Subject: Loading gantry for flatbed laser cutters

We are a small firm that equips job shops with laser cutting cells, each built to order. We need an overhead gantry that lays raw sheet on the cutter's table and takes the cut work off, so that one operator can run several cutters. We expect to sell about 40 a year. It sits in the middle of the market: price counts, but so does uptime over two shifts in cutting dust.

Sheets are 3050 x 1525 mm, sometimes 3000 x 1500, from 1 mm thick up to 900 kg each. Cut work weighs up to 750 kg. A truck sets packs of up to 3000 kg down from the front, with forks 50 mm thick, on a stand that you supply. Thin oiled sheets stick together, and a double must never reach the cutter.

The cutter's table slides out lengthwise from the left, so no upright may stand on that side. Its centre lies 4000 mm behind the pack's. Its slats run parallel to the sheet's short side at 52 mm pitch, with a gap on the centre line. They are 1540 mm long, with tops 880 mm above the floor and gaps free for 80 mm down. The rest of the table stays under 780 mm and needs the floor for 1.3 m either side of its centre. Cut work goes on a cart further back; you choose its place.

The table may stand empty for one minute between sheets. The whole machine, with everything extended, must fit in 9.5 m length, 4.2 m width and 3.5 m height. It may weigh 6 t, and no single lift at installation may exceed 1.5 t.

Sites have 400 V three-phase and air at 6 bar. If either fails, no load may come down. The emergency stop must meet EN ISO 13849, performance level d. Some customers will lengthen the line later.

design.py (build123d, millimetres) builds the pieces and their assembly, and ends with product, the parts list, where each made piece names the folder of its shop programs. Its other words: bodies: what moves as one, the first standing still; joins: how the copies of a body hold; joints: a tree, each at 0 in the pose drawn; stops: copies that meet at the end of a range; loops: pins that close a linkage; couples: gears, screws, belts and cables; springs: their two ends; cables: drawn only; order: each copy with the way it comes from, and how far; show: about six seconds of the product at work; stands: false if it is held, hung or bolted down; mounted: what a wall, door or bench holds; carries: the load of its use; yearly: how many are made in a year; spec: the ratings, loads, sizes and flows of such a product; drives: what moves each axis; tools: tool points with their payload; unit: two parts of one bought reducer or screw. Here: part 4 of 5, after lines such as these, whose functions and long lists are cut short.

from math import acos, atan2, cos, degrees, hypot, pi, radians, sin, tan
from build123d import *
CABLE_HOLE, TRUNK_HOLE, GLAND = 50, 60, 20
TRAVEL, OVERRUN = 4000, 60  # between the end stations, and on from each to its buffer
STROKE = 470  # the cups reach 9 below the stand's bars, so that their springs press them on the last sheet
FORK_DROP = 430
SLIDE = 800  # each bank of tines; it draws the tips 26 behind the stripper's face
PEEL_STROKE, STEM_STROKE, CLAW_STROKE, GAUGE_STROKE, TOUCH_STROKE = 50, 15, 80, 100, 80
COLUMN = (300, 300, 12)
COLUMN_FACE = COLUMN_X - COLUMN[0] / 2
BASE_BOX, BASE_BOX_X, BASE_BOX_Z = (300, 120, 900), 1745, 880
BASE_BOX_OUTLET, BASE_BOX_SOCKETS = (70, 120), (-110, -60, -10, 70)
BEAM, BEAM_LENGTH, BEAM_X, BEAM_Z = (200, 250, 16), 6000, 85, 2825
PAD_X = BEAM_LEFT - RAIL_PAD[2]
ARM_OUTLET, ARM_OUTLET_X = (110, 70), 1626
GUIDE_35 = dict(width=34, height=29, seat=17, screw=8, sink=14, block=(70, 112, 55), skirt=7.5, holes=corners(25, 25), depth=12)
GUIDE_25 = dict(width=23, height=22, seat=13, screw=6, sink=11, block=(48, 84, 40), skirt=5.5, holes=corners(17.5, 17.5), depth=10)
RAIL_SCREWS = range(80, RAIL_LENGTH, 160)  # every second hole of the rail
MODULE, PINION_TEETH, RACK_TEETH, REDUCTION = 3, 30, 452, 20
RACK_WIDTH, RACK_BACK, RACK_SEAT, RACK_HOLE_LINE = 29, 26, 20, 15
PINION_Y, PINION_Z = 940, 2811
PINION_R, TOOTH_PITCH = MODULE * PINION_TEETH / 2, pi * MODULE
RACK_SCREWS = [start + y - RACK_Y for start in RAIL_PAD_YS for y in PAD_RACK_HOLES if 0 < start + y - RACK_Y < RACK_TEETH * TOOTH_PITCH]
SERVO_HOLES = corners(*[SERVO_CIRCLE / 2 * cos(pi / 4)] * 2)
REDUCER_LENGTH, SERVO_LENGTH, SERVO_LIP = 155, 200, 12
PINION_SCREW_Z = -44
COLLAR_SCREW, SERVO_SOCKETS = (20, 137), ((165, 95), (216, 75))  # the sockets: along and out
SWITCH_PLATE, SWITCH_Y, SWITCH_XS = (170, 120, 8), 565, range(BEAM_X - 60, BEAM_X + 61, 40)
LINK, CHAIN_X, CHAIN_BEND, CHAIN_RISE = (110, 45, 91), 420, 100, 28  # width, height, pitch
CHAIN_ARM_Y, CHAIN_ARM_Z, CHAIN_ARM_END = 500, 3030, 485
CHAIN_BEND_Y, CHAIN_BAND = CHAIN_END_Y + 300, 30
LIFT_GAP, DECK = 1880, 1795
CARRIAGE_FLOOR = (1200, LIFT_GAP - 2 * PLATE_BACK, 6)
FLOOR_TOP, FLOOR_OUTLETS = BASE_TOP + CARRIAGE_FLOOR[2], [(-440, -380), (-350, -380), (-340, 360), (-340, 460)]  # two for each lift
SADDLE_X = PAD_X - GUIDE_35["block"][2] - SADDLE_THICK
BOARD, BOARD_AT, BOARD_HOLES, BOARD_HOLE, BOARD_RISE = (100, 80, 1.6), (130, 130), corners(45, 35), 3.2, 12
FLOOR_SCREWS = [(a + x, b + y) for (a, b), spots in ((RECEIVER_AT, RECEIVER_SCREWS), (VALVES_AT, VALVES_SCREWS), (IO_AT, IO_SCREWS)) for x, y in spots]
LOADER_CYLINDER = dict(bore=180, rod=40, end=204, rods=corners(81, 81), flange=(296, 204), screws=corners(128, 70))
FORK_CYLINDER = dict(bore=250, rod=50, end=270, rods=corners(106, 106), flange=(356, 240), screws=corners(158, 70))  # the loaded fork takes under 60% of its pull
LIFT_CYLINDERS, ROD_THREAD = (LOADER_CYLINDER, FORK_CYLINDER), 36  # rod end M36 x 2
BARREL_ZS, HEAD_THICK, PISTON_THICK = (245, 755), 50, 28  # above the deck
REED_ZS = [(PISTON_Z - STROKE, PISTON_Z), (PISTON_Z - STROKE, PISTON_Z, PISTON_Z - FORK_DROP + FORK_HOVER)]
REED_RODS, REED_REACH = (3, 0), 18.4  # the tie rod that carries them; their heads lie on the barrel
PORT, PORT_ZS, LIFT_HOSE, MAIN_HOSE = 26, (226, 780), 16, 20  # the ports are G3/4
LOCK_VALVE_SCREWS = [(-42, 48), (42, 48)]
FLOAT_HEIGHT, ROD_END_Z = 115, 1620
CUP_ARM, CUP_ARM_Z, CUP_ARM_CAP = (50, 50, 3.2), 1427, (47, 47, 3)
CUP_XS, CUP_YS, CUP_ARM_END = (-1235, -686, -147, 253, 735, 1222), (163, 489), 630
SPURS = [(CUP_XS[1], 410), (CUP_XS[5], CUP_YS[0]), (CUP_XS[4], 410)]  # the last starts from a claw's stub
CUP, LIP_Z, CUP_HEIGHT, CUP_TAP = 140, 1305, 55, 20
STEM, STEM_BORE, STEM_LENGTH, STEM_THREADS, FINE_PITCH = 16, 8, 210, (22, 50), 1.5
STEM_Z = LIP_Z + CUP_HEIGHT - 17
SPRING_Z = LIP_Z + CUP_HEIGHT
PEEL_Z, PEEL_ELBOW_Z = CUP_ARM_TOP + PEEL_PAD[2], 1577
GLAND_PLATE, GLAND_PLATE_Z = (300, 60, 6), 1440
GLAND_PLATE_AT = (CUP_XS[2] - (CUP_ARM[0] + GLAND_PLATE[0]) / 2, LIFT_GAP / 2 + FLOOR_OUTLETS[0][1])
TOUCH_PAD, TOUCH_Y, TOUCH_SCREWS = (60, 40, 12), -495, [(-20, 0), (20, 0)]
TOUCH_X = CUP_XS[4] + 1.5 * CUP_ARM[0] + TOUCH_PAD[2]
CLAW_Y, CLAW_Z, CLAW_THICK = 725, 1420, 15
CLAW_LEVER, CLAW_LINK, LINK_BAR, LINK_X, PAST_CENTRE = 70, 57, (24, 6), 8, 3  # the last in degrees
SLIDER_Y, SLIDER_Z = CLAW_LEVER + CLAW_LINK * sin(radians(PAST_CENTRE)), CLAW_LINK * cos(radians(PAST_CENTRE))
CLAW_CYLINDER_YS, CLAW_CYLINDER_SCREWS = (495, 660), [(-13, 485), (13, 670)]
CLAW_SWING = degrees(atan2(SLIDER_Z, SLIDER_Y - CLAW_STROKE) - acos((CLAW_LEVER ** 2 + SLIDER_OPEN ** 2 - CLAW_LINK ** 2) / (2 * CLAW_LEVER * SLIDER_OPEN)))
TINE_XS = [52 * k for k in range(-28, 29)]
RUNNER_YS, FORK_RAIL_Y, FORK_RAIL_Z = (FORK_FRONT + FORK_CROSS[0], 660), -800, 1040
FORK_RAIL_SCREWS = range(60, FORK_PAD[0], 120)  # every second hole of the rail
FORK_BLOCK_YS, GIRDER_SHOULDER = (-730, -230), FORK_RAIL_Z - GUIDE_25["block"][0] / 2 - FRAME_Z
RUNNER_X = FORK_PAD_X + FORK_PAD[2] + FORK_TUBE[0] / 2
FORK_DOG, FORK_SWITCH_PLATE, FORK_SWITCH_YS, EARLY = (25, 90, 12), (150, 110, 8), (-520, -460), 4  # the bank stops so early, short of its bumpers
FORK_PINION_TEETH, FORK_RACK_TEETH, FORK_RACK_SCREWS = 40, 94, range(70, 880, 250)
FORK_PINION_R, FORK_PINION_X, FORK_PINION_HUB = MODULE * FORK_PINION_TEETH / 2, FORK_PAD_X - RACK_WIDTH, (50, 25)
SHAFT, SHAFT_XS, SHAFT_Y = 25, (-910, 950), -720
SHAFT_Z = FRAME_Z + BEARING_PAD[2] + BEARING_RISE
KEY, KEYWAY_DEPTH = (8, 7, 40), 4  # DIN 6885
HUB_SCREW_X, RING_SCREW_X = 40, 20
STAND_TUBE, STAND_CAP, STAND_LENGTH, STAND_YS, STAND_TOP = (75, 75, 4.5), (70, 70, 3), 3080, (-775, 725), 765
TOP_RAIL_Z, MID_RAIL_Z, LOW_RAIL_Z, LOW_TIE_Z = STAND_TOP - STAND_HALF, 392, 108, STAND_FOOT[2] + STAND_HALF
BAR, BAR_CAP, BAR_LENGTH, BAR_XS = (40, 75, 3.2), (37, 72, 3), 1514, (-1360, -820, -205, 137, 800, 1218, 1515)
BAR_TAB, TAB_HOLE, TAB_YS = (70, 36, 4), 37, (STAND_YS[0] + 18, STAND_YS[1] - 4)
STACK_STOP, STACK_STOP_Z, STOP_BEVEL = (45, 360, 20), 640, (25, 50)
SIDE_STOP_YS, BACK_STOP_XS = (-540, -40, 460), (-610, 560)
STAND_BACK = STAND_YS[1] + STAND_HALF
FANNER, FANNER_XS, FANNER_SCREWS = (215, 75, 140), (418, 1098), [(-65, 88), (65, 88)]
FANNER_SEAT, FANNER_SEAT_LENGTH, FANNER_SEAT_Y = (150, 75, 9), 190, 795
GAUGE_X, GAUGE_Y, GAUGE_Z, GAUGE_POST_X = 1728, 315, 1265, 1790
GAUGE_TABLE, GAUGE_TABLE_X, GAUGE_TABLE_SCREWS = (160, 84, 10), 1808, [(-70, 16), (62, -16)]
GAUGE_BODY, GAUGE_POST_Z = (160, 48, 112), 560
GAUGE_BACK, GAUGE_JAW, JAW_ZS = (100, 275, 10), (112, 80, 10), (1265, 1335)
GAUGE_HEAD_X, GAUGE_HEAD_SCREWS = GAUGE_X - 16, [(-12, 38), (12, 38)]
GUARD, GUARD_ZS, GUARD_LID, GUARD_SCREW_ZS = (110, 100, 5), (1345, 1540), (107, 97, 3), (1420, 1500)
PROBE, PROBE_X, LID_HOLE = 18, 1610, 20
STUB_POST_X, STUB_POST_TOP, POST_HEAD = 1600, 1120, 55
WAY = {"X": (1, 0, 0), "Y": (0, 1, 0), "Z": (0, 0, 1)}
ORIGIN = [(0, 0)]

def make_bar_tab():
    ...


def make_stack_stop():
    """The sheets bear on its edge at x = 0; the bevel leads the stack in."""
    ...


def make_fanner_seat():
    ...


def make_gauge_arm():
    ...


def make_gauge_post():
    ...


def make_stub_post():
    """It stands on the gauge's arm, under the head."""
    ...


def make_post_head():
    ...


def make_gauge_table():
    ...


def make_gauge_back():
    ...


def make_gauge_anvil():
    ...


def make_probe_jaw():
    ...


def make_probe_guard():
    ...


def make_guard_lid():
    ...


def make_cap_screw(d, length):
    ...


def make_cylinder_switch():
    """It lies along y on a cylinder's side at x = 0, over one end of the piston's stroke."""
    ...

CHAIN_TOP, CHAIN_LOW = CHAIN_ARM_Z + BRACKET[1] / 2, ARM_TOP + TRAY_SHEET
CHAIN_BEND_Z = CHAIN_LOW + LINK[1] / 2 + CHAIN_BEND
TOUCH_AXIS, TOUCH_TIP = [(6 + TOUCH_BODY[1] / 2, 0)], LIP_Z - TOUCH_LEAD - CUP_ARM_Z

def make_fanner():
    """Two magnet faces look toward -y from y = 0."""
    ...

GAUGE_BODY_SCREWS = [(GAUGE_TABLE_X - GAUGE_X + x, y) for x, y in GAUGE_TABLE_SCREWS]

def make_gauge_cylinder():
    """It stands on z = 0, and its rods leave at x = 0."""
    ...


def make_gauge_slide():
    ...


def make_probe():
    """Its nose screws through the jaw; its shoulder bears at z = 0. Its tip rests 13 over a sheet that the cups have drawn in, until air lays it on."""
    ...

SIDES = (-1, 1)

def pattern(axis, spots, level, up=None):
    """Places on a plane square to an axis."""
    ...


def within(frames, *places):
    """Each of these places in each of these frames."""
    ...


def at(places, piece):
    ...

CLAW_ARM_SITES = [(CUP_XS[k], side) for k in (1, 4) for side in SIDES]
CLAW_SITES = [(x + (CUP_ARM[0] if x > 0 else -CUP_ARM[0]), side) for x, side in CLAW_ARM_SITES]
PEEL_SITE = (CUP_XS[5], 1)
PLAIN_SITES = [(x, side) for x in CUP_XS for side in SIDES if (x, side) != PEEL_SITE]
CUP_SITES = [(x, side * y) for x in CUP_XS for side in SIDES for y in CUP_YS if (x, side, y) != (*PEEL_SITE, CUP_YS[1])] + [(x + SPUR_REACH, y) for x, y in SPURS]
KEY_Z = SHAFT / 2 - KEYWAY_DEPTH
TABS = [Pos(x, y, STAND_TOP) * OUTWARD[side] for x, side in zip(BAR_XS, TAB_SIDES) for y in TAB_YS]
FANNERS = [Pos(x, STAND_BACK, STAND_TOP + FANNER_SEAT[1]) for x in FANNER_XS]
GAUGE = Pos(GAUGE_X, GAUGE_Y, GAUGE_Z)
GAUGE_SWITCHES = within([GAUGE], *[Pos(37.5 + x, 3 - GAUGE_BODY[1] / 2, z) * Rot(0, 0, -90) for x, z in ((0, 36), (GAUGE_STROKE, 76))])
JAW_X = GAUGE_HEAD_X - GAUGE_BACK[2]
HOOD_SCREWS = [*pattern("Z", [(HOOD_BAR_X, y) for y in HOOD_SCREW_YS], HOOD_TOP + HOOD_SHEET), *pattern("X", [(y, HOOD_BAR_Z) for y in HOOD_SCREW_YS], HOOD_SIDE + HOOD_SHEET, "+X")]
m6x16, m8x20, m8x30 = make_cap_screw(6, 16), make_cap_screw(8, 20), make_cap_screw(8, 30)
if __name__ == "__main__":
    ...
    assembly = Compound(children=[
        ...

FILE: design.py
        *at(TABS, make_bar_tab()),  # Bar tab
        *at(within(TABS, Pos(TAB_HOLE, 0, BAR_TAB[2])), make_cap_screw(6, 12)),  # Bar screw
        *at([*[Pos(STAND_LENGTH / 2, y, STACK_STOP_Z) for y in SIDE_STOP_YS], *[Pos(x, STAND_BACK, STACK_STOP_Z) * Rot(0, 0, 90) for x in BACK_STOP_XS]], make_stack_stop()),  # Stack stop
        *at([Pos(x, FANNER_SEAT_Y, STAND_TOP + FANNER_SEAT[1] / 2) for x in FANNER_XS], make_fanner_seat()),  # Fanner seat
        *at(FANNERS, make_fanner()),  # Sheet fanner
        *at(within(FANNERS, *pattern("Z", FANNER_SCREWS, 10)), m8x20),  # Fanner screw
        Pos(STAND_LENGTH / 2, GAUGE_Y, TOP_RAIL_Z) * make_gauge_arm(),  # Gauge arm-1
        Pos(GAUGE_POST_X, GAUGE_Y, GAUGE_POST_Z) * make_gauge_post(),  # Gauge post-1
        Pos(STUB_POST_X, GAUGE_Y, STAND_TOP) * make_stub_post(),  # Stub post-1
        Pos(STUB_POST_X, GAUGE_Y, STUB_POST_TOP + STAND_CAP[2]) * make_post_head(),  # Post head-1
        Pos(GAUGE_TABLE_X, GAUGE_Y, GAUGE_Z - GAUGE_TABLE[2]) * make_gauge_table(),  # Gauge table-1
        GAUGE * make_gauge_cylinder(),  # Gauge cylinder-1
        GAUGE * make_gauge_slide(),  # Gauge slide-1
        *at(GAUGE_SWITCHES, make_cylinder_switch()),  # Gauge switch
        *at(within([GAUGE], *pattern("Z", GAUGE_BODY_SCREWS, -GAUGE_TABLE[2], "-Z"), *pattern("X", GAUGE_HEAD_SCREWS, JAW_X - GAUGE_X, "-X")), m8x20),  # Gauge screw
        Pos(JAW_X, GAUGE_Y, GAUGE_Z) * make_gauge_back(),  # Gauge back-1
        Pos(JAW_X, GAUGE_Y, JAW_ZS[0]) * make_gauge_anvil(),  # Gauge anvil-1
        Pos(JAW_X, GAUGE_Y, JAW_ZS[1]) * make_probe_jaw(),  # Probe jaw-1
        Pos(PROBE_X, GAUGE_Y, JAW_ZS[1] + GAUGE_JAW[2]) * make_probe(),  # Thickness probe-1
        Pos(JAW_X - GUARD[0] / 2, GAUGE_Y, GUARD_ZS[0]) * make_probe_guard(),  # Probe guard-1
        Pos(JAW_X - GUARD[0] / 2, GAUGE_Y, GUARD_ZS[1]) * make_guard_lid(),  # Guard lid-1
        *at(pattern("X", [(GAUGE_Y, z) for z in GUARD_SCREW_ZS], GAUGE_HEAD_X, "+X"), make_cap_screw(5, 16)),  # Guard screw
    ])


# ---------------------------------------------------------------- the product

STEEL, SHEET, PAINT = "mild steel S235", "steel DC01", "#3f444b paint"
S355 = "structural steel S355"
STEMS = len(CUP_SITES)


def of(name, count=1, kit=0):
    """The names of a piece's copies: so many, in the kit of that number."""
    return [f"{name}-{kit * count + k + 1}" for k in range(count)]


def one(name, k=0):
    return f"{name}-{k + 1}"


def all_of(counts, kit=0):
    return [copy for name, count in counts.items() for copy in of(name, count, kit)]


def made(name, material=STEEL, finish=PAINT, **more):
    return {name: {"folder": name.lower().replace(" ", "_"), "material": material, "finish": finish, **more}}


def painted(names, material=STEEL):
    return {key: value for name in names.split(", ") for key, value in made(name, material).items()}


def bought(name, what, finish=None, grams=None, threads=(), **more):
    given = {"finish": finish, "grams": grams, "threads": list(threads)}
    return {name: {"bought": what, **{key: value for key, value in given.items() if value}, **more}}


def standard(sizes):
    return {name: {"bought": what} for what, names in sizes.items() for name in names.split(", ")}


def threads(axis, spots, d, pitch, start, end, male=False):
    point = {"X": lambda u, v, w: [w, u, v], "Y": lambda u, v, w: [u, w, v], "Z": lambda u, v, w: [u, v, w]}[axis]
    return [{"male": male, "d": d, "pitch": pitch, "from": point(u, v, start), "to": point(u, v, end)} for u, v in spots]


def block_threads(guide, pitch):
    return threads("Z", guide["holes"], guide["screw"], pitch, guide["block"][2], guide["block"][2] - guide["depth"])


GUIDEWAY_35, GUIDEWAY_25 = "linear guideway size 35, sealed blocks", "linear guideway size 25, sealed blocks"
RACK_SET, REDUCER = "rack set module 3, hardened rack and 30 tooth pinion", "planetary reducer size 120, 20:1, sealed"
SERVO_MOTOR = "servo motor 400 V 2.2 kW 3000 rpm, 24 V brake, absolute encoder"
FORK_RACK_SET = "rack set module 3, hardened rack and 40 tooth pinion with a 25 mm keyed bore"
GEARMOTOR = "worm gearbox motor 400 V 0.75 kW 40:1, brake, 25 mm hollow shaft"
PEEL_CYLINDER, CLAW_CYLINDER, GAUGE_CYLINDER = (f"{what} and two reed switches, 24 V" for what in (
    "air cylinder 50 x 50 with a hollow through rod", "air cylinder 32 x 80 with a rod eye", "air cylinder 32 x 100 with guide rods"))
TOUCH_SENSOR, PROXIMITY_SWITCH = "linear position sensor with a through touch rod, 80 mm stroke, 24 V", "inductive proximity switch M18, 8 mm range, 24 V"
ENERGY_CHAIN, PILLOW_BLOCK = "energy chain 45 x 110 R100, end brackets with strain relief combs", "pillow block bearing UCP205"
BRIGHT, DARK, PALE, CHAIN_PLASTIC = "bright steel", "#2f3236 paint", "aluminium", "#4a525c plastic"
PORT_PITCH = 1.814


def lock_cylinder(lift, grams, holds, bore, end, rods, **_):
    what, face, tip = f"air cylinder {bore} x {STROKE} with magnetic piston and a spring rod lock that holds {holds} kN", -end / 2, ROD_END_Z - DECK
    low_port, high_port = (threads("Y", [(0, z)], PORT, PORT_PITCH, face, face + 20) for z in PORT_ZS)
    tapped = threads("Y", LOCK_VALVE_SCREWS, 6, 1, face, face + 14) + threads("Z", rods, 16, 2, BARREL_ZS[0], BARREL_ZS[0] - 25)
    return {**bought(f"{lift} rod lock", what, DARK, grams[0], low_port + tapped), **bought(f"{lift} barrel", what, PALE, grams[1]),
            **bought(f"{lift} cylinder head", what, "#55595e paint", grams[2], high_port),
            **bought(f"{lift} piston rod", what, "chrome", grams[3], threads("Z", ORIGIN, ROD_THREAD, 2, tip, tip + 72, True)),
            **bought(f"{lift} tie rod", what, "zinc steel", 1000, threads("Z", ORIGIN, 16, 2, BARREL_ZS[0] - 22, BARREL_ZS[0] + 10, True))}


PIECES = {
    **made("Sole plate", finish="#4f86b8 paint"), **made("Outrigger sole", finish="#4f86b8 paint"),
    **painted("Column, Outrigger, Arm, Brace, Knee, Arm stub, Beam, Front mast, Rear mast, Cross tube, Spine, Cup arm, Peel arm, Claw stub, Lift beam, Fork runner, Stop bracket", S355),
    **painted("Column foot, Column cap, Column diaphragm, Foot gusset, Outrigger cap, Outrigger foot, Arm flange, Arm cap, Beam seat, Rail pad, Stop cap, Stop flange, Stop spacer, Switch dog, Tray bracket, Chain guide"),
    **made("End plate", finish="#c9cacc paint"),
    **painted("Arm duct, Chain tray, Mast duct, Front hood, Rear hood, Side cover", SHEET),
    **painted("Cross cap, Side tube, Cross plate, Rear cross plate, Rib, Mast cap, Saddle, Chain arm, Bulkhead, Rear bulkhead, Hood bar, Motor plate"),
    **made("Carriage floor", threads=threads("Z", FLOOR_OUTLETS, GLAND, FINE_PITCH, CARRIAGE_FLOOR[2], 0)),
    **made("Gland plate", threads=threads("Z", [(x - GLAND_PLATE_AT[0], 0) for x, _ in FLOOR_OUTLETS[:2]], GLAND, FINE_PITCH, GLAND_PLATE[2], 0)),
    **made("Switch plate", threads=threads("Z", [(x - BEAM_X, 0) for x in SWITCH_XS], 18, 1, SWITCH_PLATE[2], 0)),
    **made("Fork switch plate", threads=threads("Z", [(RUNNER_X, y) for y in FORK_SWITCH_YS], 18, 1, FORK_SWITCH_PLATE[2], 0)),
    **made("Valve board", "FR4", "green plastic"),
    **painted("Guide housing, Housing flange, Post pad, Post foot, Post boss, Post cap"),
    **made("Guide bush", "phosphor bronze", "bronze"), **made("Guide post", "hardened shaft steel", "chrome"),
    **painted("Spine cap, Cup spur, Short spur, Cup arm cap, Valve tray, Peel pad, Sensor pad, Claw cheek"),
    **made("Claw", S355), **made("Claw hub", "phosphor bronze", "bronze"), **made("Claw link", S355),
    **made("Claw pin", "steel C45", "zinc steel"),
    **made("Cup stem", "stainless steel 303", "stainless steel"), **made("Stem guide", "brass C360", "nickel"), **made("Cup spring", "stainless steel 304", "stainless steel"),
    **painted("Lift pad, Fork tie, Frame cap, Girder, Stripper tube, Stripper cap, Stop block, Bearing pad, Gearmotor seat"),
    **painted("Fork cross, Fork cross cap, Fork patch, Fork rail pad, End stop, Fork dog, Root bar, Root cap"),
    **made("Tine", S355, BRIGHT),
    **made("Cross shaft", "steel C45", BRIGHT),
    **painted("Stand foot, Stand leg, Leg stub, Mid leg, Low rail, Mid rail, Front rail, Back rail, Stand cap, Stand tie, End tie, Stand gusset, Long inner rail, Middle inner rail, Short inner rail"),
    **painted("Support bar, Bar cap, Bar tab, Stack stop, Fanner seat, Gauge arm, Gauge post, Stub post, Post head, Gauge table, Gauge back, Probe jaw, Probe guard, Guard lid"),
    **made("Gauge anvil", "wear steel 450 HB"),
    **standard({
        "ROD M24x120": "Anchor stud", "ISO4032 M24": "Levelling nut, Anchor nut", "ISO4032 M6": "Energy chain nut", "ISO2338 16x40": "Beam dowel", "ISO2338 12x28": "Link pin", "DIN6799 9": "Pin clip",
        "ISO4035 M24x1.5": "Guide nut", "ISO10511 M16x1.5": "Stem nut", "ISO4017 M16x30": "Tine bolt", "ISO4017 M20x45": "Post bolt, Cap bolt", "ISO7380 M6x10": "Tray screw, Hood screw, Side cover screw",
        "ISO4026 M6x6": "Ring screw", "ISO4026 M8x10": "Pinion screw, Fork pinion screw", "ISO4762 M3x8": "Board screw", "ISO4762 M5x10": "Claw cylinder screw", "ISO4762 M5x16": "Guard screw, Touch sensor screw",
        "ISO4762 M6x8": "Earth screw", "ISO4762 M6x12": "Floor screw, Fitting screw, Bar screw", "ISO4762 M6x16": "Energy chain screw, Peel screw", "ISO4762 M6x20": "Lock valve screw",
        "ISO4762 M6x22": "Fork rail screw", "ISO4762 M6x25": "Collar screw", "ISO4762 M6x30": "Fork block screw", "ISO4762 M6x35": "Manifold screw", "ISO4762 M8x16": "Base box screw",
        "ISO4762 M8x20": "Fanner screw, Gauge screw, Gearmotor screw, Dog screw", "ISO4762 M8x25": "Travel motor screw",
        "ISO4762 M8x30": "Travel rail screw, Rack screw, Fork rack screw, Travel block screw, Reducer screw", "ISO4762 M8x40": "Stop block screw", "ISO4762 M10x25": "Pillow block screw", "ISO4762 M10x30": "Housing screw",
        "ISO4762 M12x35": "Pad screw, Motor plate screw", "ISO7089 M12": "Motor plate washer", "ISO4762 M16x35": "Stop screw", "ISO4762 M16x45": "Cylinder screw", "ISO4762 M20x40": "Beam screw"}),
    **bought("Base box", "steel terminal enclosure 300 x 900 x 120 with keyed sockets, 400 V 16 A", PAINT, 14000,
             threads("Y", [(0, BASE_BOX[2] / 2)], 22, 1.5, BASE_BOX[1], BASE_BOX[1] - 10)),
    **bought("Stop button", "emergency stop button 22 mm, two channels, 24 V", "red plastic", 60, threads("Z", ORIGIN, 22, 1.5, 0, -12, True)),
    **bought("Earth lug", "earth ring terminal M6, 6 mm2", "tin", 4, material="copper"),
    **bought("Grommet", "open grommet for a 50 mm hole in 6 mm", "black rubber", 12, material="rubber NBR"),
    **bought("Cable gland", "cable gland M20 x 1.5 for 7 to 12 mm", "nickel", 45, threads("Z", ORIGIN, GLAND, FINE_PITCH, 0, -9, True)),
    **bought("Column grommet", "open grommet for a 60 mm hole in 12 mm", "black rubber", 20, material="rubber NBR"),
    **bought("Grease nipple", "grease nipple DIN 71412 A M6", "zinc steel", 3, threads("Z", ORIGIN, 6, 1, 0, -6, True)),
    **bought("Travel buffer", "cellular polyurethane buffer 100 x 40, M12 stud", "black rubber", 600, threads("Z", ORIGIN, 12, 1.75, 0, -20, True)),
    **bought("Fork bumper", "rubber buffer 25 x 30, M6 stud", "black rubber", 25, threads("Z", ORIGIN, 6, 1, 0, -10, True)),
    **bought("Travel rail", GUIDEWAY_35, BRIGHT, 36300), **bought("Travel block", GUIDEWAY_35, BRIGHT, 1450, block_threads(GUIDE_35, 1.25)),
    **bought("Fork rail", GUIDEWAY_25, BRIGHT, 4600), **bought("Fork block", GUIDEWAY_25, BRIGHT, 510, block_threads(GUIDE_25, 1)),
    **bought("Rack", RACK_SET, "blackened steel", 24700), **bought("Pinion", RACK_SET, "blackened steel", 1700, threads("X", [(0, PINION_SCREW_Z)], 8, 1.25, 30, 19)),
    **bought("Pinion key", "parallel key DIN 6885 A 10 x 8 x 45", BRIGHT, 27), **bought("Shaft key", "parallel key DIN 6885 A 8 x 7 x 40", BRIGHT, 17),
    **bought("Reducer", REDUCER, PALE, 6500, threads("Z", SERVO_HOLES, 8, 1.25, 0, 20) + threads("Z", SERVO_HOLES, 8, 1.25, REDUCER_LENGTH, REDUCER_LENGTH - 20)),
    **bought("Reducer output", REDUCER, BRIGHT, 2600), **bought("Reducer input", REDUCER, BRIGHT, 700, threads("Y", [COLLAR_SCREW], 6, 1, -1, -22)),
    **bought("Travel motor", SERVO_MOTOR, "black paint", 9000), **bought("Travel rotor", SERVO_MOTOR, BRIGHT, 3500),
    **bought("Energy chain", ENERGY_CHAIN, CHAIN_PLASTIC, 7000), **bought("Energy chain bend", ENERGY_CHAIN, CHAIN_PLASTIC, 900), **bought("Energy chain end", ENERGY_CHAIN, CHAIN_PLASTIC, 300),
    **bought("Travel switch", PROXIMITY_SWITCH, "nickel", 70, threads("Z", ORIGIN, 18, 1, 0, 70, True)),
    **bought("Fork switch", PROXIMITY_SWITCH, "nickel", 70, threads("Z", ORIGIN, 18, 1, 0, 70, True)),
    **bought("Travel switch nut", "lock nut M18 x 1", "nickel", 8, threads("Z", ORIGIN, 18, 1, 0, 4)),
    **bought("Fork switch nut", "lock nut M18 x 1", "nickel", 8, threads("Z", ORIGIN, 18, 1, 0, 4)),
    **bought("Air receiver", "air receiver 30 l, 11 bar, with a non-return valve at its inlet, safety valve and drain", "#2c5a9c paint", 15000),
    **bought("Lift valves", "valve manifold, two 5/3 solenoid valves G1/2 with silencers and two supply take-offs, 24 V 2 W", PALE, 3800),
    **bought("Tool valves", "valve manifold, five 5/2 solenoid valves G1/8 with spring return and three supply take-offs, 24 V 1 W", PALE, 1300),
    **bought("Remote IO", "remote I/O block, 32 channels, 24 V 4 A", "dark grey plastic", 600),
    **bought("Board post", "hexagon spacer M3 x 12, male and female", "brass", 3, threads("Z", ORIGIN, 3, 0.5, 0, -6, True) + threads("Z", ORIGIN, 3, 0.5, BOARD_RISE, BOARD_RISE - 8)),
    **bought("Wiper", "metal cased rod wiper 60 x 75 x 7, NBR", "black rubber", 25, material="rubber NBR"),
    **lock_cylinder("Loader", (34000, 4800, 5800, 11500), 25, **LOADER_CYLINDER), **lock_cylinder("Fork", (62000, 6700, 10500, 19000), 40, **FORK_CYLINDER),
    **bought("Reed switch", "reed switch with tie rod clip, 24 V", "light grey plastic", 40),
    **bought("Rod nut", "thin nut M36 x 2", "zinc steel", 230, threads("Z", ORIGIN, ROD_THREAD, 2, 0, 18)),
    **bought("Floating joint", "flanged floating joint M36 x 2", DARK, 5600, threads("Z", ORIGIN, ROD_THREAD, 2, FLOAT_HEIGHT, FLOAT_HEIGHT - 50)),
    **bought("Speed controller", "elbow speed controller G3/4", "nickel", 450, threads("Y", ORIGIN, PORT, PORT_PITCH, 0, 15, True)),
    **bought("Balance regulator", "pressure regulator with reverse flow valve and speed controller G3/4", "nickel", 1400, threads("Y", ORIGIN, PORT, PORT_PITCH, 0, 15, True)),
    **bought("Lock valve", "3/2 solenoid valve, normally closed, 8 mm, 24 V 4 W", "#d8d4c0 paint", 700),
    **bought("Suction cup", "flat suction cup 140 mm, NBR on a metal back, M16 x 1.5", "#b9b8b2 plastic", 380, threads("Z", ORIGIN, STEM, FINE_PITCH, CUP_HEIGHT, CUP_HEIGHT - CUP_TAP), inside="black rubber"),
    **bought("Elbow", "push-in swivel elbow M16 x 1.5 for 8 mm hose, with a hand cock that shuts off a cup for small sheets", "nickel", 55, threads("Z", ORIGIN, STEM, FINE_PITCH, 0, 20)),
    **bought("Peel cylinder", PEEL_CYLINDER, PALE, 800),
    **bought("Peel rod", PEEL_CYLINDER, "chrome", 520, threads("Z", ORIGIN, STEM, FINE_PITCH, STEM_Z - PEEL_Z, SPRING_Z - PEEL_Z, True)
             + threads("Z", ORIGIN, STEM, FINE_PITCH, PEEL_ELBOW_Z - PEEL_Z + 18, PEEL_ELBOW_Z - PEEL_Z, True)),
    **bought("Claw cylinder", CLAW_CYLINDER, PALE, 750), **bought("Claw rod", CLAW_CYLINDER, "zinc steel", 280),
    **bought("Claw switch", CLAW_CYLINDER, "black plastic", 1), **bought("Peel switch", PEEL_CYLINDER, "black plastic", 1), **bought("Gauge switch", GAUGE_CYLINDER, "black plastic", 1),
    **bought("Touch sensor", TOUCH_SENSOR, PALE, 240), **bought("Touch rod", TOUCH_SENSOR, "stainless steel", 280),
    **bought("Vacuum manifold", "vacuum distributor, four 8 mm outlets", PALE, 190), **bought("Spur manifold", "vacuum distributor, five 8 mm outlets", PALE, 190),
    **bought("Ejector", "multi-stage vacuum ejector, normally open, with air-piloted saving valve, blow-off valve, check valve and vacuum switch, 24 V 2 W", DARK, 700),
    **bought("Terminal box", "terminal box 300 x 120 x 85 with cable glands, 400 V terminals and 24 V remote I/O", DARK, 2200),
    **bought("Pillow block", PILLOW_BLOCK, "#35506b paint", 640), **bought("Bearing ring", PILLOW_BLOCK, BRIGHT, 170, threads("Z", [(RING_SCREW_X, 0)], 6, 1, 17, SHAFT / 2)),
    **bought("Fork rack", FORK_RACK_SET, "blackened steel", 5100),
    **bought("Fork pinion", FORK_RACK_SET, "blackened steel", 2700, threads("Z", [(HUB_SCREW_X, 0)], 8, 1.25, FORK_PINION_HUB[0] / 2, KEY_Z + KEY[1])),
    **bought("Fork gearmotor", GEARMOTOR, "#35506b paint", 19000), **bought("Gearmotor sleeve", GEARMOTOR, BRIGHT, 2200),
    **bought("Sheet fanner", "permanent magnet sheet fanner 215 x 140", "#8d8478 paint", 13000),
    **bought("Gauge cylinder", GAUGE_CYLINDER, PALE, 1900, threads("Z", GAUGE_BODY_SCREWS, 8, 1.25, 0, 14)),
    **bought("Gauge slide", GAUGE_CYLINDER, "chrome", 1700, threads("X", GAUGE_HEAD_SCREWS, 8, 1.25, GAUGE_HEAD_X - GAUGE_X, GAUGE_HEAD_X - GAUGE_X + 14)),
    **bought("Thickness probe", "magnetic double sheet probe M18 with a 40 mm air stroke, 24 V", "black plastic", 320, threads("Z", ORIGIN, PROBE, 1, 0, -10, True)),
}

# ---- what moves as one

LIFT_KIT = {"Guide housing": 2, "Housing flange": 2, "Housing screw": 8, "Guide bush": 4, "Wiper": 4, "Grease nipple": 2, "Cylinder screw": 4, "Speed controller": 1,
            "Balance regulator": 1, "Lock valve": 1, "Lock valve screw": 2}
LIFT_NAMES = ("Loader", "Fork")
CYLINDER_CASES = [all_of({f"{lift} rod lock": 1, f"{lift} barrel": 1, f"{lift} cylinder head": 1, f"{lift} tie rod": 4}) for lift in LIFT_NAMES]
TOOL_KIT = {"Rod nut": 1, "Floating joint": 1, "Pad screw": 12, "Post foot": 2, "Post boss": 2, "Guide post": 2, "Post bolt": 2, "Post cap": 2, "Cap bolt": 2, "Terminal box": 1}
BANK_FRAME = {"Fork cross": 1, "Fork cross cap": 2, "Fork patch": 4, "Fork runner": 2, "Fork rail pad": 2, "End stop": 2, "Fork dog": 2, "Root bar": 1, "Root cap": 2,
              "Fork rail": 2, "Fork rail screw": 2 * len(FORK_RAIL_SCREWS), "Fork rack": 2, "Fork rack screw": 2 * len(FORK_RACK_SCREWS)}
SHAFT_KIT = {"Cross shaft": 1, "Bearing ring": 2, "Ring screw": 2, "Shaft key": 3, "Fork pinion": 2, "Fork pinion screw": 2, "Gearmotor sleeve": 1}
BANK_NAMES, FRAME_CAPS = ("front", "rear"), of("Frame cap", 8)

BODIES = {
    "gantry": ["Beam-1"],
    "carriage": all_of({"Travel block": 4, "Travel block screw": 16, "Cross tube": 2, "Cross cap": 4, "Side tube": 2, "Cross plate": 1, "Rear cross plate": 1, "Rib": 12, "Carriage floor": 1, "Front mast": 1,
                        "Rear mast": 1, "Mast cap": 2, "Mast duct": 1, "Saddle": 1, "Chain arm": 1, "Switch plate": 1, "Bulkhead": 1, "Rear bulkhead": 1, "Hood bar": 2, "Front hood": 1, "Rear hood": 1, "Hood screw": len(HOOD_SCREWS),
                        "Side cover": 1, "Side cover screw": 6, "Motor plate": 1, "Motor plate screw": 4, "Motor plate washer": 4, "Reducer": 1, "Reducer screw": 4, "Travel motor": 1, "Travel motor screw": 4,
                        "Travel switch": 4, "Travel switch nut": 4, "Air receiver": 1, "Lift valves": 1, "Remote IO": 1, "Floor screw": len(FLOOR_SCREWS), "Board post": 4, "Valve board": 1, "Board screw": 4,
                        "Grommet": 2, "Cable gland": 4, "Reed switch": 5, "Energy chain": 1})
                + ["Earth lug-2", "Earth screw-2"] + of("Energy chain screw", 2, 1) + all_of(LIFT_KIT, 0) + all_of(LIFT_KIT, 1) + CYLINDER_CASES[0] + CYLINDER_CASES[1],
    "chain bend": ["Energy chain bend-1"],
    "pinion": ["Pinion-1", "Pinion key-1", "Pinion screw-1", "Reducer output-1"],
    "travel rotor": ["Travel rotor-1", "Reducer input-1", "Collar screw-1"],
    "loader": all_of(TOOL_KIT, 0) + of("Cable gland", 2, 2) + all_of({
        "Loader piston rod": 1, "Post pad": 3, "Spine": 1, "Spine cap": 2, "Cup arm": 11, "Peel arm": 1, "Claw stub": 4, "Cup spur": 2, "Short spur": 1, "Cup arm cap": 19, "Valve tray": 1, "Gland plate": 1,
        "Stem guide": STEMS, "Guide nut": STEMS, "Cup spring": STEMS, "Peel pad": 1, "Peel cylinder": 1, "Peel switch": 2, "Peel screw": 2, "Sensor pad": 1, "Touch sensor": 1, "Touch sensor screw": 2,
        "Claw cheek": 8, "Claw pin": 4, "Pin clip": 4, "Claw cylinder": 4, "Claw switch": 8, "Claw cylinder screw": 8,
        "Vacuum manifold": 3, "Spur manifold": 3, "Manifold screw": 12, "Ejector": 3, "Tool valves": 1, "Fitting screw": 10}),
    "touch rod": ["Touch rod-1"],
    **{f"stem {k + 1}": all_of({"Cup stem": 1, "Suction cup": 1, "Stem nut": 1, "Elbow": 1}, k) for k in range(STEMS)},
    "peel cup": ["Peel rod-1", one("Suction cup", STEMS), one("Elbow", STEMS)],
    **{f"claw {k + 1}": [one("Claw", k), one("Claw hub", k)] for k in range(4)},
    **{f"claw rod {k + 1}": [one("Claw rod", k)] for k in range(4)},
    **{f"claw links {k + 1}": [*of("Claw link", 2, k), one("Link pin", k), one("Claw pin", 4 + k), one("Pin clip", 4 + k)] for k in range(4)},

    "fork": all_of(TOOL_KIT, 1) + FRAME_CAPS + of("Fitting screw", 2, 5) + ["Earth lug-3", "Earth screw-3"] + all_of({
        "Fork piston rod": 1, "Lift beam": 2, "Lift pad": 3, "Fork tie": 2, "Girder": 2, "Stripper tube": 2, "Stripper cap": 4, "Stop block": 4, "Stop block screw": 8, "Fork switch plate": 2, "Bearing pad": 4, "Gearmotor seat": 2,
        "Fork block": 8, "Fork block screw": 32, "Fork bumper": 8, "Fork switch": 4, "Fork switch nut": 4, "Pillow block": 4, "Pillow block screw": 8, "Fork gearmotor": 2, "Gearmotor screw": 8}),
    **{f"{bank} tines": all_of({**BANK_FRAME, "Tine": len(TINE_XS), "Tine bolt": len(TINE_XS)}, k) for k, bank in enumerate(BANK_NAMES)},
    **{f"{bank} shaft": all_of(SHAFT_KIT, k) for k, bank in enumerate(BANK_NAMES)},
    "gauge head": all_of({"Gauge slide": 1, "Gauge back": 1, "Gauge anvil": 1, "Probe jaw": 1, "Thickness probe": 1, "Probe guard": 1, "Guard lid": 1, "Guard screw": 2}) + of("Gauge screw", 2, 1),
}

# ---- joins; all welds are MAG fillet and butt welds
# Screws go in with medium thread lock, air and vacuum threads with sealant. Screws of rails and blocks are grade 12.9, the others 8.8.


def joined(how, base, *others):
    return [[copy, base, how] for other in others for copy in ([other] if isinstance(other, str) else other)]


def welded(base, *others):
    return joined("weld", base, *others)


def paired(how, these, those):
    return [[a, b, how] for a, b in zip(these, those)]


CUP_ARMS = of("Cup arm", 11) + ["Peel arm-1"]
ARM_AT = dict(zip(PLAIN_SITES + [PEEL_SITE], CUP_ARMS))
STUB_CAPS, ALL_SPURS = of("Cup arm cap", 19)[15:], [*of("Cup spur", 2), "Short spur-1"]
CROSS_PLATES, BULKHEADS = ["Cross plate-1", "Rear cross plate-1"], ["Bulkhead-1", "Rear bulkhead-1"]
TOP_RAILS = ["Front rail-1", "Back rail-1"]
JOINS = [
    *[join for k in (0, 1) for join in (
        *welded(one("Column", k), one("Column foot", k), one("Column cap", k), one("Column diaphragm", k), of("Foot gusset", 4, k), one("Arm", k), one("Brace", k), one("Knee", k), one("Arm stub", k), one("Outrigger", k)),
        *welded(one("Column foot", k), of("Foot gusset", 4, k)), *welded(one("Arm stub", k), one("Arm cap", k)),
        *welded(one("Arm", k), one("Arm flange", k), one("Brace", k), one("Knee", k)), *welded(one("Outrigger", k), one("Outrigger cap", k), one("Outrigger foot", k)),
        *joined("press", one("Beam seat", k), of("Beam dowel", 2, k)), *welded(one("Stop bracket", k), one("Stop cap", k)),
        *welded(one("Cross tube", k), of("Cross cap", 2, k), of("Side tube", 2), CROSS_PLATES[k]), *welded(CROSS_PLATES[k], of("Rib", 6, k), BULKHEADS[k]),
        *welded(("Front mast-1", "Rear mast-1")[k], CROSS_PLATES[k], one("Mast cap", k), BULKHEADS[k], "Saddle-1"), *welded(BULKHEADS[k], of("Hood bar", 2)),
        *welded(one("Lift beam", k), of("Lift pad", 3), of("Girder", 2), of("Fork tie", 2), FRAME_CAPS[2 * k:2 * k + 2]),
        *welded(one("Fork tie", k), of("Gearmotor seat", 2), FRAME_CAPS[2 * k + 4:2 * k + 6]), *welded(one("Stripper tube", k), of("Stripper cap", 2, k)),
        *welded(one("Girder", k), of("Stripper tube", 2), one("Fork switch plate", k), one("Bearing pad", k), one("Bearing pad", 3 - k)),
        *welded(one("Fork cross", k), of("Fork cross cap", 2, k), of("Fork patch", 4, k), of("Fork runner", 2, k), one("Root bar", k)),
        *welded(one("Root bar", k), of("Root cap", 2, k)), *welded(one("Fork runner", 2 * k), of("Fork dog", 2, k)),
        *paired("weld", of("Stand foot", 3, k), [*of("Stand leg", 2, k), one("Leg stub", k)]),
        *welded(one("Low rail", k), of("Stand leg", 2, k), one("Leg stub", k), one("Mid leg", k)), *welded("Stand tie-4", one("Leg stub", k), one("Low rail", k)),
        *welded(one("Mid rail", k), one("Mid leg", k), of("Stand leg", 2, k)[1]), *paired("weld", of("Stand leg", 2, k), ["Stand tie-3", "Stand tie-5"]),
        *welded(TOP_RAILS[k], of("Stand leg", 2, k), one("Mid leg", k), of("Stand cap", 2, k), of("Stand tie", 2), of("End tie", 2)),
        *welded(one("End tie", k), of("Stand leg", 4)[k::2], of("Stand gusset", 2, k)), *paired("weld", of("Stand gusset", 2, k), of("Stand leg", 4)[k::2]))],
    *welded("Arm-1", "Arm duct-1"), *welded("Chain tray-2", of("Chain guide", 2)), *paired("clamp", of("Reed switch", 5), [one(f"{lift} tie rod", k) for lift, k, zs in zip(LIFT_NAMES, REED_RODS, REED_ZS) for _ in zs]),
    *welded("Beam-1", of("End plate", 2), of("Beam seat", 2), of("Rail pad", 3), of("Tray bracket", 4), "Stop bracket-1"), *welded("Stop bracket-2", "Stop flange-1", "Stop spacer-1"),
    *welded("Carriage floor-1", of("Side tube", 2)), *welded("Front mast-1", "Mast duct-1"), *welded("Chain arm-1", "Saddle-1", "Switch plate-1"),
    *joined("press", "Reducer output-1", "Pinion-1"), *joined("clamp", "Reducer input-1", "Travel rotor-1"),
    *[join for k in range(4) for join in (
        *welded(one("Guide housing", k), one("Housing flange", k)), *joined("press", one("Guide housing", k), of("Guide bush", 2, k), of("Wiper", 2, k)),
        *welded(one("Post foot", k), one("Post boss", k)), *welded(one("Claw stub", k), of("Claw cheek", 2, k), STUB_CAPS[k], ARM_AT[CLAW_ARM_SITES[k]], "Spine-1"),
        *joined("press", one("Claw", k), one("Claw hub", k)), *joined("press", one("Link pin", k), of("Claw link", 2, k)), *welded(one("Fork runner", k), one("Fork rail pad", k), one("End stop", k)))],
    *paired("snap", of("Pin clip", 8), of("Claw pin", 8)),
    *welded("Spine-1", of("Spine cap", 2), of("Post pad", 3), CUP_ARMS, "Valve tray-1"), *paired("weld", of("Cup arm cap", 15), CUP_ARMS + ALL_SPURS),
    *paired("weld", ALL_SPURS, [ARM_AT[x, 1] for x, _ in SPURS[:2]] + ["Claw stub-4"]), *welded("Peel arm-1", "Peel pad-1"),
    *welded("Claw stub-3", "Sensor pad-1"), *welded(ARM_AT[CUP_XS[2], 1], "Gland plate-1"),
    *welded("Stub post-1", "Gauge arm-1", "Stand cap-5"), *welded("Post head-1", of("Stand cap", 2, 2)),
    *welded("Long inner rail-1", "End tie-1", "Stand tie-1"), *welded("Middle inner rail-1", of("Stand tie", 2)), *welded("Short inner rail-1", "Stand tie-2", "End tie-2"),
    *[join for k in range(len(BAR_XS)) for join in welded(one("Support bar", k), of("Bar cap", 2, k), of("Bar tab", 2, k))],
    *welded("End tie-2", of("Stack stop", 3), "Gauge arm-1"), *welded("Back rail-1", of("Stack stop", 5)[3:], of("Fanner seat", 2)),
    *welded("Gauge post-1", "Gauge arm-1", "Gauge table-1"), *welded("Gauge back-1", "Gauge anvil-1", "Probe jaw-1"), *welded("Probe guard-1", "Guard lid-1"),
]

# ---- axes


def joint(name, kind, on, moves, point, axis, span=None, **more):
    return {"name": name, "type": kind, "on": on, "moves": moves, "at": list(point), "axis": list(axis), **({"range": list(span)} if span else {}), **more}


def claws_to(value):
    return {f"claw rod {k + 1}": value for k in range(len(CLAW_SITES))}


def banks_to(value):
    return {f"{bank} slide": value for bank in BANK_NAMES}


def stop(name, value, a, b):
    return {"joint": name, "at": value, "between": [a, b]}


X, Y, Z = WAY["X"], WAY["Y"], WAY["Z"]
PINION_AT = (PAD_X - RACK_WIDTH / 2, PINION_Y, PINION_Z)
FORK_LIFT = (FORK_DROP - STROKE, FORK_DROP)
UNLOAD = TRAVEL - LIFT_GAP  # here the fork stands over the cutter's bed, as the loader does at the far station
BANK_WAYS = list(zip(BANK_NAMES, SIDES))
JOINTS = [
    joint("travel", "slide", "gantry", "carriage", (PAD_X, LIFT_GAP / 2, BEAM_Z), Y, (-OVERRUN, TRAVEL + OVERRUN)),
    joint("chain bend", "slide", "gantry", "chain bend", (CHAIN_X, CHAIN_BEND_Y - LINK[2] / 2, CHAIN_BEND_Z - CHAIN_BEND), Y, (-OVERRUN / 2, (TRAVEL + OVERRUN) / 2), lifts_off=True),
    joint("pinion", "hinge", "carriage", "pinion", PINION_AT, X),
    joint("travel rotor", "hinge", "carriage", "travel rotor", (SADDLE_X - REDUCER_LENGTH, PINION_Y, PINION_Z), X),
    joint("loader lift", "slide", "carriage", "loader", (0, 0, DECK), Z, (-STROKE, 0), after=claws_to(CLAW_STROKE)),
    joint("fork lift", "slide", "carriage", "fork", (0, LIFT_GAP, DECK), Z, FORK_LIFT),
    *[joint(f"{bank} slide", "slide", "fork", f"{bank} tines", (0, LIFT_GAP - side * FORK_BLOCK_YS[0], FORK_RAIL_Z), (0, side, 0), (0, SLIDE), after={"travel": UNLOAD}) for bank, side in BANK_WAYS],
    *[joint(f"{bank} shaft", "hinge", "fork", f"{bank} shaft", (0, LIFT_GAP - side * SHAFT_Y, SHAFT_Z), (side, 0, 0)) for bank, side in BANK_WAYS],
    joint("touch", "slide", "loader", "touch rod", (TOUCH_X + TOUCH_AXIS[0][0], TOUCH_Y, CUP_ARM_Z), Z, (0, TOUCH_STROKE), holds_by="load"),
    joint("peel", "slide", "loader", "peel cup", (PEEL_SITE[0], CUP_YS[1], PEEL_Z), Z, (0, PEEL_STROKE)),
    joint("gauge", "slide", "gantry", "gauge head", (GAUGE_X, GAUGE_Y, GAUGE_Z + GAUGE_BODY[2] / 2), (-1, 0, 0), (0, GAUGE_STROKE)),
    *[joint(f"claw rod {k + 1}", "slide", "loader", f"claw rod {k + 1}", (x, side * CLAW_CYLINDER_YS[1], CLAW_Z + SLIDER_Z), (0, -side, 0), (0, CLAW_STROKE)) for k, (x, side) in enumerate(CLAW_SITES)],
    *[joint(f"claw {k + 1}", "hinge", "loader", f"claw {k + 1}", (x, side * CLAW_Y, CLAW_Z), (side, 0, 0), (-0.1, CLAW_SWING)) for k, (x, side) in enumerate(CLAW_SITES)],
    *[joint(f"claw links {k + 1}", "hinge", f"claw {k + 1}", f"claw links {k + 1}", (x, side * (CLAW_Y + CLAW_LEVER), CLAW_Z), (side, 0, 0)) for k, (x, side) in enumerate(CLAW_SITES)],
    *[joint(f"stem {k + 1}", "slide", "loader", f"stem {k + 1}", (x, y, CUP_ARM_Z), Z, (0, STEM_STROKE)) for k, (x, y) in enumerate(CUP_SITES)],
]
END_STOPS_MET = [
    stop("travel", -OVERRUN, "Front mast-1", "Travel buffer-1"), stop("travel", TRAVEL + OVERRUN, "Rear mast-1", "Travel buffer-2"),
    stop("loader lift", -STROKE, "Post cap-1", "Guide housing-1"), stop("loader lift", 0, "Loader piston rod-1", "Loader cylinder head-1"),
    stop("fork lift", FORK_LIFT[0], "Post cap-3", "Guide housing-3"), stop("fork lift", FORK_LIFT[1], "Fork piston rod-1", "Fork cylinder head-1"),
    *[stop(f"{bank} slide", 0, one("Root bar", k), one("Fork bumper", 2 * k)) for k, bank in enumerate(BANK_NAMES)],
    *[stop(f"{bank} slide", SLIDE, one("End stop", 2 * k), one("Fork bumper", 4 + 2 * k)) for k, bank in enumerate(BANK_NAMES)],
    *[stop("touch", value, "Touch rod-1", "Touch sensor-1") for value in (0, TOUCH_STROKE)],
    *[stop("peel", value, "Peel rod-1", "Peel cylinder-1") for value in (0, PEEL_STROKE)],
    *[stop("gauge", value, "Gauge slide-1", "Gauge cylinder-1") for value in (0, GAUGE_STROKE)],
    *[stop(f"claw rod {k + 1}", value, one("Claw rod", k), one("Claw cylinder", k)) for k in range(4) for value in (0, CLAW_STROKE)],
    *[stop(f"stem {k + 1}", value, one(name, k), one("Stem guide", k)) for k in range(STEMS) for value, name in ((0, "Stem nut"), (STEM_STROKE, "Suction cup"))],
]

# Ratings: the servo gives 7 N m at 3000 rpm, each gearmotor 147 N m at 35 rpm; the cylinders work at 0.6 MPa.
AIR = 0.6


def pull(bore, rod):
    return round(AIR * pi / 4 * (bore ** 2 - rod ** 2))


TRAVEL_FORCE = round(7000 * REDUCTION * 0.95 / PINION_R)
SLIDE_FORCE = round(147000 / FORK_PINION_R)
DRIVES = [
    {"joint": "travel", "by": ["Travel motor-1", "Travel rotor-1"], "rated": TRAVEL_FORCE, "peak": 3 * TRAVEL_FORCE, "speed": 700, "brake": True},
    *[{"joint": f"{lift.lower()} lift", "by": [f"{lift} barrel-1", f"{lift} piston rod-1"], "rated": pull(size["bore"], size["rod"]), "peak": pull(size["bore"], size["rod"]), "speed": speed, "brake": True}
      for lift, size, speed in zip(LIFT_NAMES, LIFT_CYLINDERS, (150, 120))],
    *[{"joint": f"{bank} slide", "by": [one("Fork gearmotor", k), one("Gearmotor sleeve", k)], "rated": SLIDE_FORCE, "peak": 2 * SLIDE_FORCE, "speed": 220, "brake": True}
      for k, bank in enumerate(BANK_NAMES)],
    {"joint": "peel", "by": ["Peel cylinder-1", "Peel rod-1"], "rated": pull(50, 20), "peak": pull(50, 20), "speed": 100},
    {"joint": "gauge", "by": ["Gauge cylinder-1", "Gauge slide-1"], "rated": pull(32, 16), "peak": pull(32, 0), "speed": 150},
    *[{"joint": f"claw rod {k + 1}", "by": [one("Claw cylinder", k), one("Claw rod", k)], "rated": pull(32, 12), "peak": pull(32, 0), "speed": 100} for k in range(4)],
]

# ---- order of assembly


def put(copies, way="+Z", travel=300, **more):
    direction = [(1 if way[0] == "+" else -1) * v for v in WAY[way[1]]]
    return {"put": [copies] if isinstance(copies, str) else list(copies), "from": direction, "travel": travel, **more}


def group(name, first, *steps):
    return {"group": name, "steps": [{"put": [first] if isinstance(first, str) else first}, *steps]}


def both(name, axis, kit=0, travel=300):
    """Two copies that come from opposite ends of an axis."""
    return [put(copy, sign + axis, travel) for copy, sign in zip(of(name, 2, kit), "-+")]


def column_steps(k):
    return [group(f"column {k + 1}", one("Column", k), put(one("Column diaphragm", k), "-Z"), put(one("Column foot", k), "-Z"), put(one("Column cap", k)), put(of("Foot gusset", 2, 2 * k), "-Y"), put(of("Foot gusset", 2, 2 * k + 1), "+Y"),
                  put(one("Arm", k), "-X"), put(one("Arm flange", k), "-X"), put(one("Knee", k), "-Y", 400), put(one("Brace", k), "-Y", 400), put(one("Arm stub", k), "+X"),
                  put(one("Arm cap", k), "+X"), put(one("Outrigger", k), "-X"), put(one("Outrigger cap", k), "-X"), put(one("Outrigger foot", k), "-Z"), *[put("Arm duct-1")][k:]),
            put(f"@column {k + 1}")]


def housing_steps(k):
    low, high = of("Guide bush", 2, k)
    return [group(f"housing {k + 1}", one("Guide housing", k), put(one("Housing flange", k)), put(low, "-Z"), put(high), *both("Wiper", "Z", k),
                  put(one("Grease nipple", k), ("+Y", "-Y")[k // 2], 40)), put(f"@housing {k + 1}")]


def cylinder_steps(k):
    side = ("-Y", "+Y")[k]
    return [put([*CYLINDER_CASES[k], f"{LIFT_NAMES[k]} piston rod-1"], "+Z", 1300), put(of("Cylinder screw", 4, k)), {"put": (of("Reed switch", 2), of("Reed switch", 5)[2:])[k], "from": [1, -1, 0], "travel": 60},
            put([one("Speed controller", k), one("Balance regulator", k), one("Lock valve", k)], side), put(of("Lock valve screw", 2, k), side),
            put(one("Rod nut", k), "-Z"), put(one("Floating joint", k), "-Z")]


def hanging_steps(name, kit):
    """Two posts go up into their housings and hang by their caps. The tool is raised to their feet, which find their own place on its pads before they are screwed down."""
    steps = []
    for k in (2 * kit, 2 * kit + 1):
        steps += [group(f"post {k + 1}", one("Post foot", k), put(one("Post boss", k)), put(one("Guide post", k)), put(one("Post bolt", k), "-Z")), put(f"@post {k + 1}", "-Z", (900, 500)[kit])]
    return steps + [put(of("Post cap", 2, kit), travel=60), put(of("Cap bolt", 2, kit), travel=60), put(f"@{name}", "-Z"), put(of("Pad screw", 12, kit), travel=60)]


def stub_steps(k):
    out, signs = ("+Y", "-+") if CLAW_SITES[k][1] > 0 else ("-Y", "+-")
    cheeks = [put(copy, sign + "X", 100) for copy, sign in zip(of("Claw cheek", 2, k), signs)]
    return [group(f"stub {k + 1}", one("Claw stub", k), put(STUB_CAPS[k], out, 100), *cheeks), put(f"@stub {k + 1}")]


def claw_steps(k):
    out, head, tip = ("+Y", "-X", "+X") if CLAW_SITES[k][1] > 0 else ("-Y", "+X", "-X")
    links = [put(copy, way, 40) for copy, way in zip(of("Claw link", 2, k), (head, tip))]
    return [put([one("Claw cylinder", k), one("Claw rod", k), *of("Claw switch", 2, k)]),
            group(f"claw {k + 1}", one("Claw", k), put(one("Claw hub", k), "+X", 60), put(one("Link pin", k), head, 60), *links),
            put(f"@claw {k + 1}", out), put([one("Claw pin", k), one("Claw pin", 4 + k)], head, 100), put([one("Pin clip", k), one("Pin clip", 4 + k)], "+Z", 20)]


def bank_steps(k):
    """A bank's frame is welded and milled, gets its guides, racks and tines, and slides in along the girders, its tines through the stripper."""
    right, left, out, back = ("+X", "-X", "-Y", "+Y") if k == 0 else ("-X", "+X", "+Y", "-Y")
    side, count = SIDES[k], len(FORK_RAIL_SCREWS)
    blocks, screws = of("Fork block", 4, k), of("Fork rail screw", 2 * count, k)
    covered = [screw for screw, y in zip(screws, 2 * list(FORK_RAIL_SCREWS)) if any(abs(FORK_RAIL_Y + y - block) < 50 for block in FORK_BLOCK_YS)]
    return [group(f"bank {k + 1}", one("Fork cross", k), put(one("Root bar", k), "-Z"), put(of("Fork patch", 4, k), out),
                  *[put([one("Fork cross cap", 2 * k + j), one("Root cap", 2 * k + j)], way) for j, way in enumerate((left, right))],
                  put(of("Fork runner", 2, k), back), put(of("End stop", 2, k), back), put(of("Fork rail pad", 2, k), left), put(of("Fork dog", 2, k)),
                  *[put([one("Fork rail", 2 * k + j), *blocks[2 * j:2 * j + 2]], left) for j in (0, 1)], put([screw for screw in screws if screw not in covered], left, 60),
                  put(covered, left, 60, aside={block: [0, -60 * side, 0] for block in blocks}), put(of("Fork rack", 2, k), left), put(of("Fork rack screw", 2 * len(FORK_RACK_SCREWS), k), left, 60),
                  put(of("Tine", len(TINE_XS), k), back, 100), put(of("Tine bolt", len(TINE_XS), k), out, 60)),
            put(f"@bank {k + 1}", out, 1700), put(of("Fork block screw", 16, k), left, 220)]


def stop_steps(k):
    """A bank's stop blocks go in when both banks are there: down beside the lift beam, and under the runners."""
    side = SIDES[k]
    return [{"put": of("Stop block", 2, k), "path": [[-220 * side, 0, 0], [0, 60 * side, 0], [0, 0, 400]]},
            {"put": of("Stop block screw", 4, k), "path": [[220 * side, 0, 0], [0, 0, 400]]}, put(of("Fork bumper", 2, 2 + k), ("+Y", "-Y")[k], 40)]


def shaft_steps(k):
    right, left = ("+X", "-X") if k == 0 else ("-X", "+X")
    keys, pinions = of("Shaft key", 3, k), of("Fork pinion", 2, k)
    bearings = [[one("Pillow block", 2 * k + j), one("Bearing ring", 2 * k + j)] for j in (0, 1)]
    return [group(f"shaft {k + 1}", one("Cross shaft", k), put(keys[2]), put([one("Fork gearmotor", k), one("Gearmotor sleeve", k)], right, 1100), put(bearings[1], right), put(keys[:2]),
                  put(pinions[0], left), put(pinions[1], right), put(bearings[0], left), put(of("Fork pinion screw", 2, k) + of("Ring screw", 2, k), travel=40)), put(f"@shaft {k + 1}")]


def stand_side(k):
    return [group(f"stand side {k + 1}", one("Low rail", k), *both("Stand leg", "X", k), put(one("Leg stub", k), "-Z"), put(one("Mid leg", k)), put(one("Mid rail", k), "+Z", 400),
                  put(of("Stand foot", 3, k), "-Z"), put(TOP_RAILS[k]), *both("Stand cap", "X", k))]


REARWARD = {side: [copy for site, copy in ARM_AT.items() if site[1] == side] for side in SIDES}
ARM_CAPS = {side: [cap for cap, arm in zip(of("Cup arm cap", 12), CUP_ARMS) if arm in REARWARD[side]] for side in SIDES}

ORDER = [
    {"put": of("Sole plate", 2) + of("Outrigger sole", 2)}, put(of("Anchor stud", 12)), put(of("Levelling nut", 12)), *column_steps(0), *column_steps(1), put(of("Anchor nut", 12), travel=60),
    group("beam", "Beam-1", *[put(pad, "-X") for pad in of("Rail pad", 3)], *both("End plate", "Y"), put(of("Beam seat", 2) + of("Tray bracket", 4), "+X"), put(of("Switch dog", 4)), put(of("Dog screw", 8), travel=60), put("Stop bracket-1", "-X"), put("Stop cap-1", "-X"),
          group("rear stop", "Stop flange-1", put("Stop bracket-2", "-X"), put("Stop cap-2", "-X"), put("Stop spacer-1", "-Y")), put("@rear stop", "-X"), put(of("Stop screw", 4), "-X", 60), *[put([one("Travel rail", k), *of("Travel block", 2, k)], "-X") for k in (0, 1)], put(of("Travel rail screw", 2 * len(RAIL_SCREWS)), "-X", 60),
          put("Rack-1", "-X"), put(of("Rack screw", len(RACK_SCREWS)), "-X", 60), put("Travel buffer-1", "+Y", 60), put("Travel buffer-2", "-Y", 60)),
    put("@beam", "-X", 600), put(of("Beam screw", 16), "+X", 60), put(of("Beam dowel", 4), "+X", 60), put("Chain tray-1"),
    group("far tray", "Chain tray-2", put(of("Chain guide", 2))), put("@far tray"), put(of("Tray screw", 8)),
    put("Column grommet-1", "+Y", 60), {"put": ["Column grommet-2"], "path": [[ARM_OUTLET_X - COLUMN_FACE - COLUMN[2] / 2, 0, 0], [0, 0, 300]]},
    put("Base box-1", "+Y"), put(of("Base box screw", 4), "+Y"), put("Stop button-1", "+Y"), put("Earth lug-1", "+Y"), put("Earth screw-1", "+Y"),
    group("carriage", "Cross tube-1", put(of("Side tube", 2), "+Y"), put("Cross tube-2", "+Y"), put(["Cross cap-1", "Cross cap-4"], "-X"), put(["Cross cap-2", "Cross cap-3"], "+X"),
          put(CROSS_PLATES), put(of("Rib", 12), "-Z"), put("Carriage floor-1"), put(["Front mast-1", "Rear mast-1"]), put(of("Mast cap", 2)), put("Mast duct-1", "-X"),
          put(BULKHEADS, "+X", 800), put(of("Hood bar", 2), "+X", 400), put("Saddle-1", "+X", 800), put("Chain arm-1", "+X"), put("Switch plate-1", "-Z"),
          *[step for k in range(4) for step in housing_steps(k)], put(of("Housing screw", 16)), *cylinder_steps(0), *cylinder_steps(1),
          put(of("Cable gland", 4) + ["Earth lug-2"]), put("Earth screw-2"), put("Grommet-1", "+Y"), put("Grommet-2", "-Y"),
          put(["Air receiver-1", "Lift valves-1", "Remote IO-1", *of("Board post", 4)], "+Z", 300), put("Valve board-1"),
          {"put": of("Floor screw", len(FLOOR_SCREWS)) + of("Board screw", 4), "path": [[0, 0, 400], [900, 0, 0]]},
          put(["Front hood-1", "Rear hood-1"], "+X", 800), put(of("Hood screw", 5), travel=40), put(of("Hood screw", 5, 1), "+X", 40)),
    put("@carriage", "-X", 1200), put(of("Travel block screw", 16), "-X", 60), put(of("Travel switch", 4)), put(of("Travel switch nut", 4)),
    group("travel drive", "Motor plate-1", put(["Reducer-1", "Reducer output-1", "Reducer input-1"], "-X"), put(of("Reducer screw", 4), "+X"), put("Pinion key-1"), put("Pinion-1", "+X"), put("Pinion screw-1", travel=40),
          put(["Travel motor-1", "Travel rotor-1"], "-X"), put(of("Travel motor screw", 4), "-X"), put("Collar screw-1", "+Y", 100)),
    put("@travel drive", "-X", 400), put(of("Motor plate washer", 4), "-X"), put(of("Motor plate screw", 4), "-X"),
    put(["Energy chain-1", "Energy chain bend-1", "Energy chain end-1"]), {"put": of("Energy chain screw", 4), "path": [[0, 0, 60], [130, 0, 0], [0, 0, 300]]}, put(of("Energy chain nut", 2), "-Z", 60),
    group("fork", "Girder-1", put(of("Lift beam", 2)), put("Girder-2", "-Z"), put(of("Lift pad", 3) + of("Fork tie", 2) + of("Stripper tube", 2), "-Z"),
          put(["Stripper cap-1", "Stripper cap-4", FRAME_CAPS[0], FRAME_CAPS[3]], "-X"), put(["Stripper cap-2", "Stripper cap-3", *FRAME_CAPS[1:3]], "+X"), put(FRAME_CAPS[4::2], "-Y"), put(FRAME_CAPS[5::2], "+Y"),
          put(of("Bearing pad", 4) + of("Fork switch plate", 2) + of("Gearmotor seat", 2)),
          put(of("Fork bumper", 2), "-Y", 60), put(of("Fork bumper", 2, 1), "+Y", 60), *bank_steps(0), *bank_steps(1),
          *stop_steps(0), *stop_steps(1),
          put(of("Fork switch", 4) + ["Earth lug-3", "Terminal box-2"]), put(of("Fork switch nut", 4) + of("Fitting screw", 2, 5) + ["Earth screw-3"]),
          *shaft_steps(0), *shaft_steps(1), put(of("Pillow block screw", 8) + of("Gearmotor screw", 8))),
    *hanging_steps("fork", 1),
    group("loader", "Spine-1", *both("Spine cap", "X"), put(REARWARD[-1], "-Y"), put(REARWARD[1], "+Y"), put(ARM_CAPS[-1], "-Y"), put(ARM_CAPS[1], "+Y"), *[step for k in range(4) for step in stub_steps(k)],
          put(ALL_SPURS), put(of("Cup arm cap", 15)[12:]), put("Valve tray-1", "-Z"), put(of("Post pad", 3) + ["Peel pad-1", "Gland plate-1", "Sensor pad-1"]), put(of("Cable gland", 2, 2)),
          put(["Touch sensor-1", "Touch rod-1"], "+X", 100), put(of("Touch sensor screw", 2), "+X", 60),
          put(of("Stem guide", STEMS), "-Z"), put(of("Guide nut", STEMS)), put(of("Cup stem", STEMS)), put(of("Stem nut", STEMS)), put(of("Cup spring", STEMS), "-Z"),
          put(["Peel cylinder-1", "Peel rod-1", *of("Peel switch", 2)]), put(of("Peel screw", 2)), put(of("Suction cup", STEMS + 1), "-Z"), put(of("Elbow", STEMS + 1)),
          *[step for k in range(4) for step in claw_steps(k)], put(of("Claw cylinder screw", 8)),
          put(of("Vacuum manifold", 3) + of("Spur manifold", 3) + of("Ejector", 3) + ["Terminal box-1", "Tool valves-1"]), put(of("Manifold screw", 12) + of("Fitting screw", 10))),
    *hanging_steps("loader", 0),
    put("Side cover-1", "-X"), put(of("Side cover screw", 6), "-X", 40),
    group("stand", "Stand tie-1", put("Long inner rail-1", "-X"), put("Middle inner rail-1", "+X"), put("End tie-1", "-X"), put("Stand tie-2", "+X"), put("Short inner rail-1", "+X"),
          put("End tie-2", "+X"), *stand_side(0), put("@stand side 1", "-Y"), put(of("Stand tie", 5)[2:], "+Y"), *stand_side(1), put("@stand side 2", "+Y"),
          put(of("Stand gusset", 2), "-X"), put(of("Stand gusset", 2, 1), "+X"),
          put(of("Stack stop", 3) + ["Gauge arm-1"], "+X"), put(of("Stack stop", 5)[3:], "+Y"), put(of("Fanner seat", 2)), put("Gauge post-1", "+X"), put("Gauge table-1"),
          put("Stub post-1"), put("Stand cap-5"), put("Post head-1"), put("Stand cap-6"),
          *[step for k in range(len(BAR_XS)) for step in (group(f"bar {k + 1}", one("Support bar", k), *both("Bar cap", "Y", k), put(of("Bar tab", 2, k), "-Z")), put(f"@bar {k + 1}"))],
          put(of("Bar screw", 2 * len(BAR_XS))), put(of("Sheet fanner", 2)), put(of("Fanner screw", 4)), put(["Gauge cylinder-1", "Gauge slide-1", *of("Gauge switch", 2)]), put(of("Gauge screw", 2), "-Z", 60),
          group("gauge head", "Gauge back-1", put(["Gauge anvil-1", "Probe jaw-1"], "-X")), put("@gauge head"), put(of("Gauge screw", 2, 1), "-X", 150), put("Thickness probe-1"),
          group("guard", "Probe guard-1", put("Guard lid-1")), put("@guard"), put(of("Guard screw", 2), "+X", 60)),
    put("@stand", "-Y", 2000),
]

# ---- cables and hoses

BLACK, GREY, EARTH, PALE_HOSE, AIR_MAIN = "black rubber", "grey rubber", "green and yellow plastic", "#b9bcc0 plastic", "blue plastic"
DOWN, MIDDLE = (0, 0, -1), LIFT_GAP / 2
RISER_X, RISER_Z = BASE_BOX_X + BASE_BOX_OUTLET[0], BASE_BOX_Z + BASE_BOX_OUTLET[1]
TRAY_LANE, TRUNK_BEND, TRUNK_LOW, TRUNK_HIGH = 565, 68, CHAIN_LOW + CHAIN_RISE, CHAIN_TOP + CHAIN_RISE
CROSSING_Y, MAST_LANE = CHAIN_ARM_Y - 75, SADDLE_X - 60
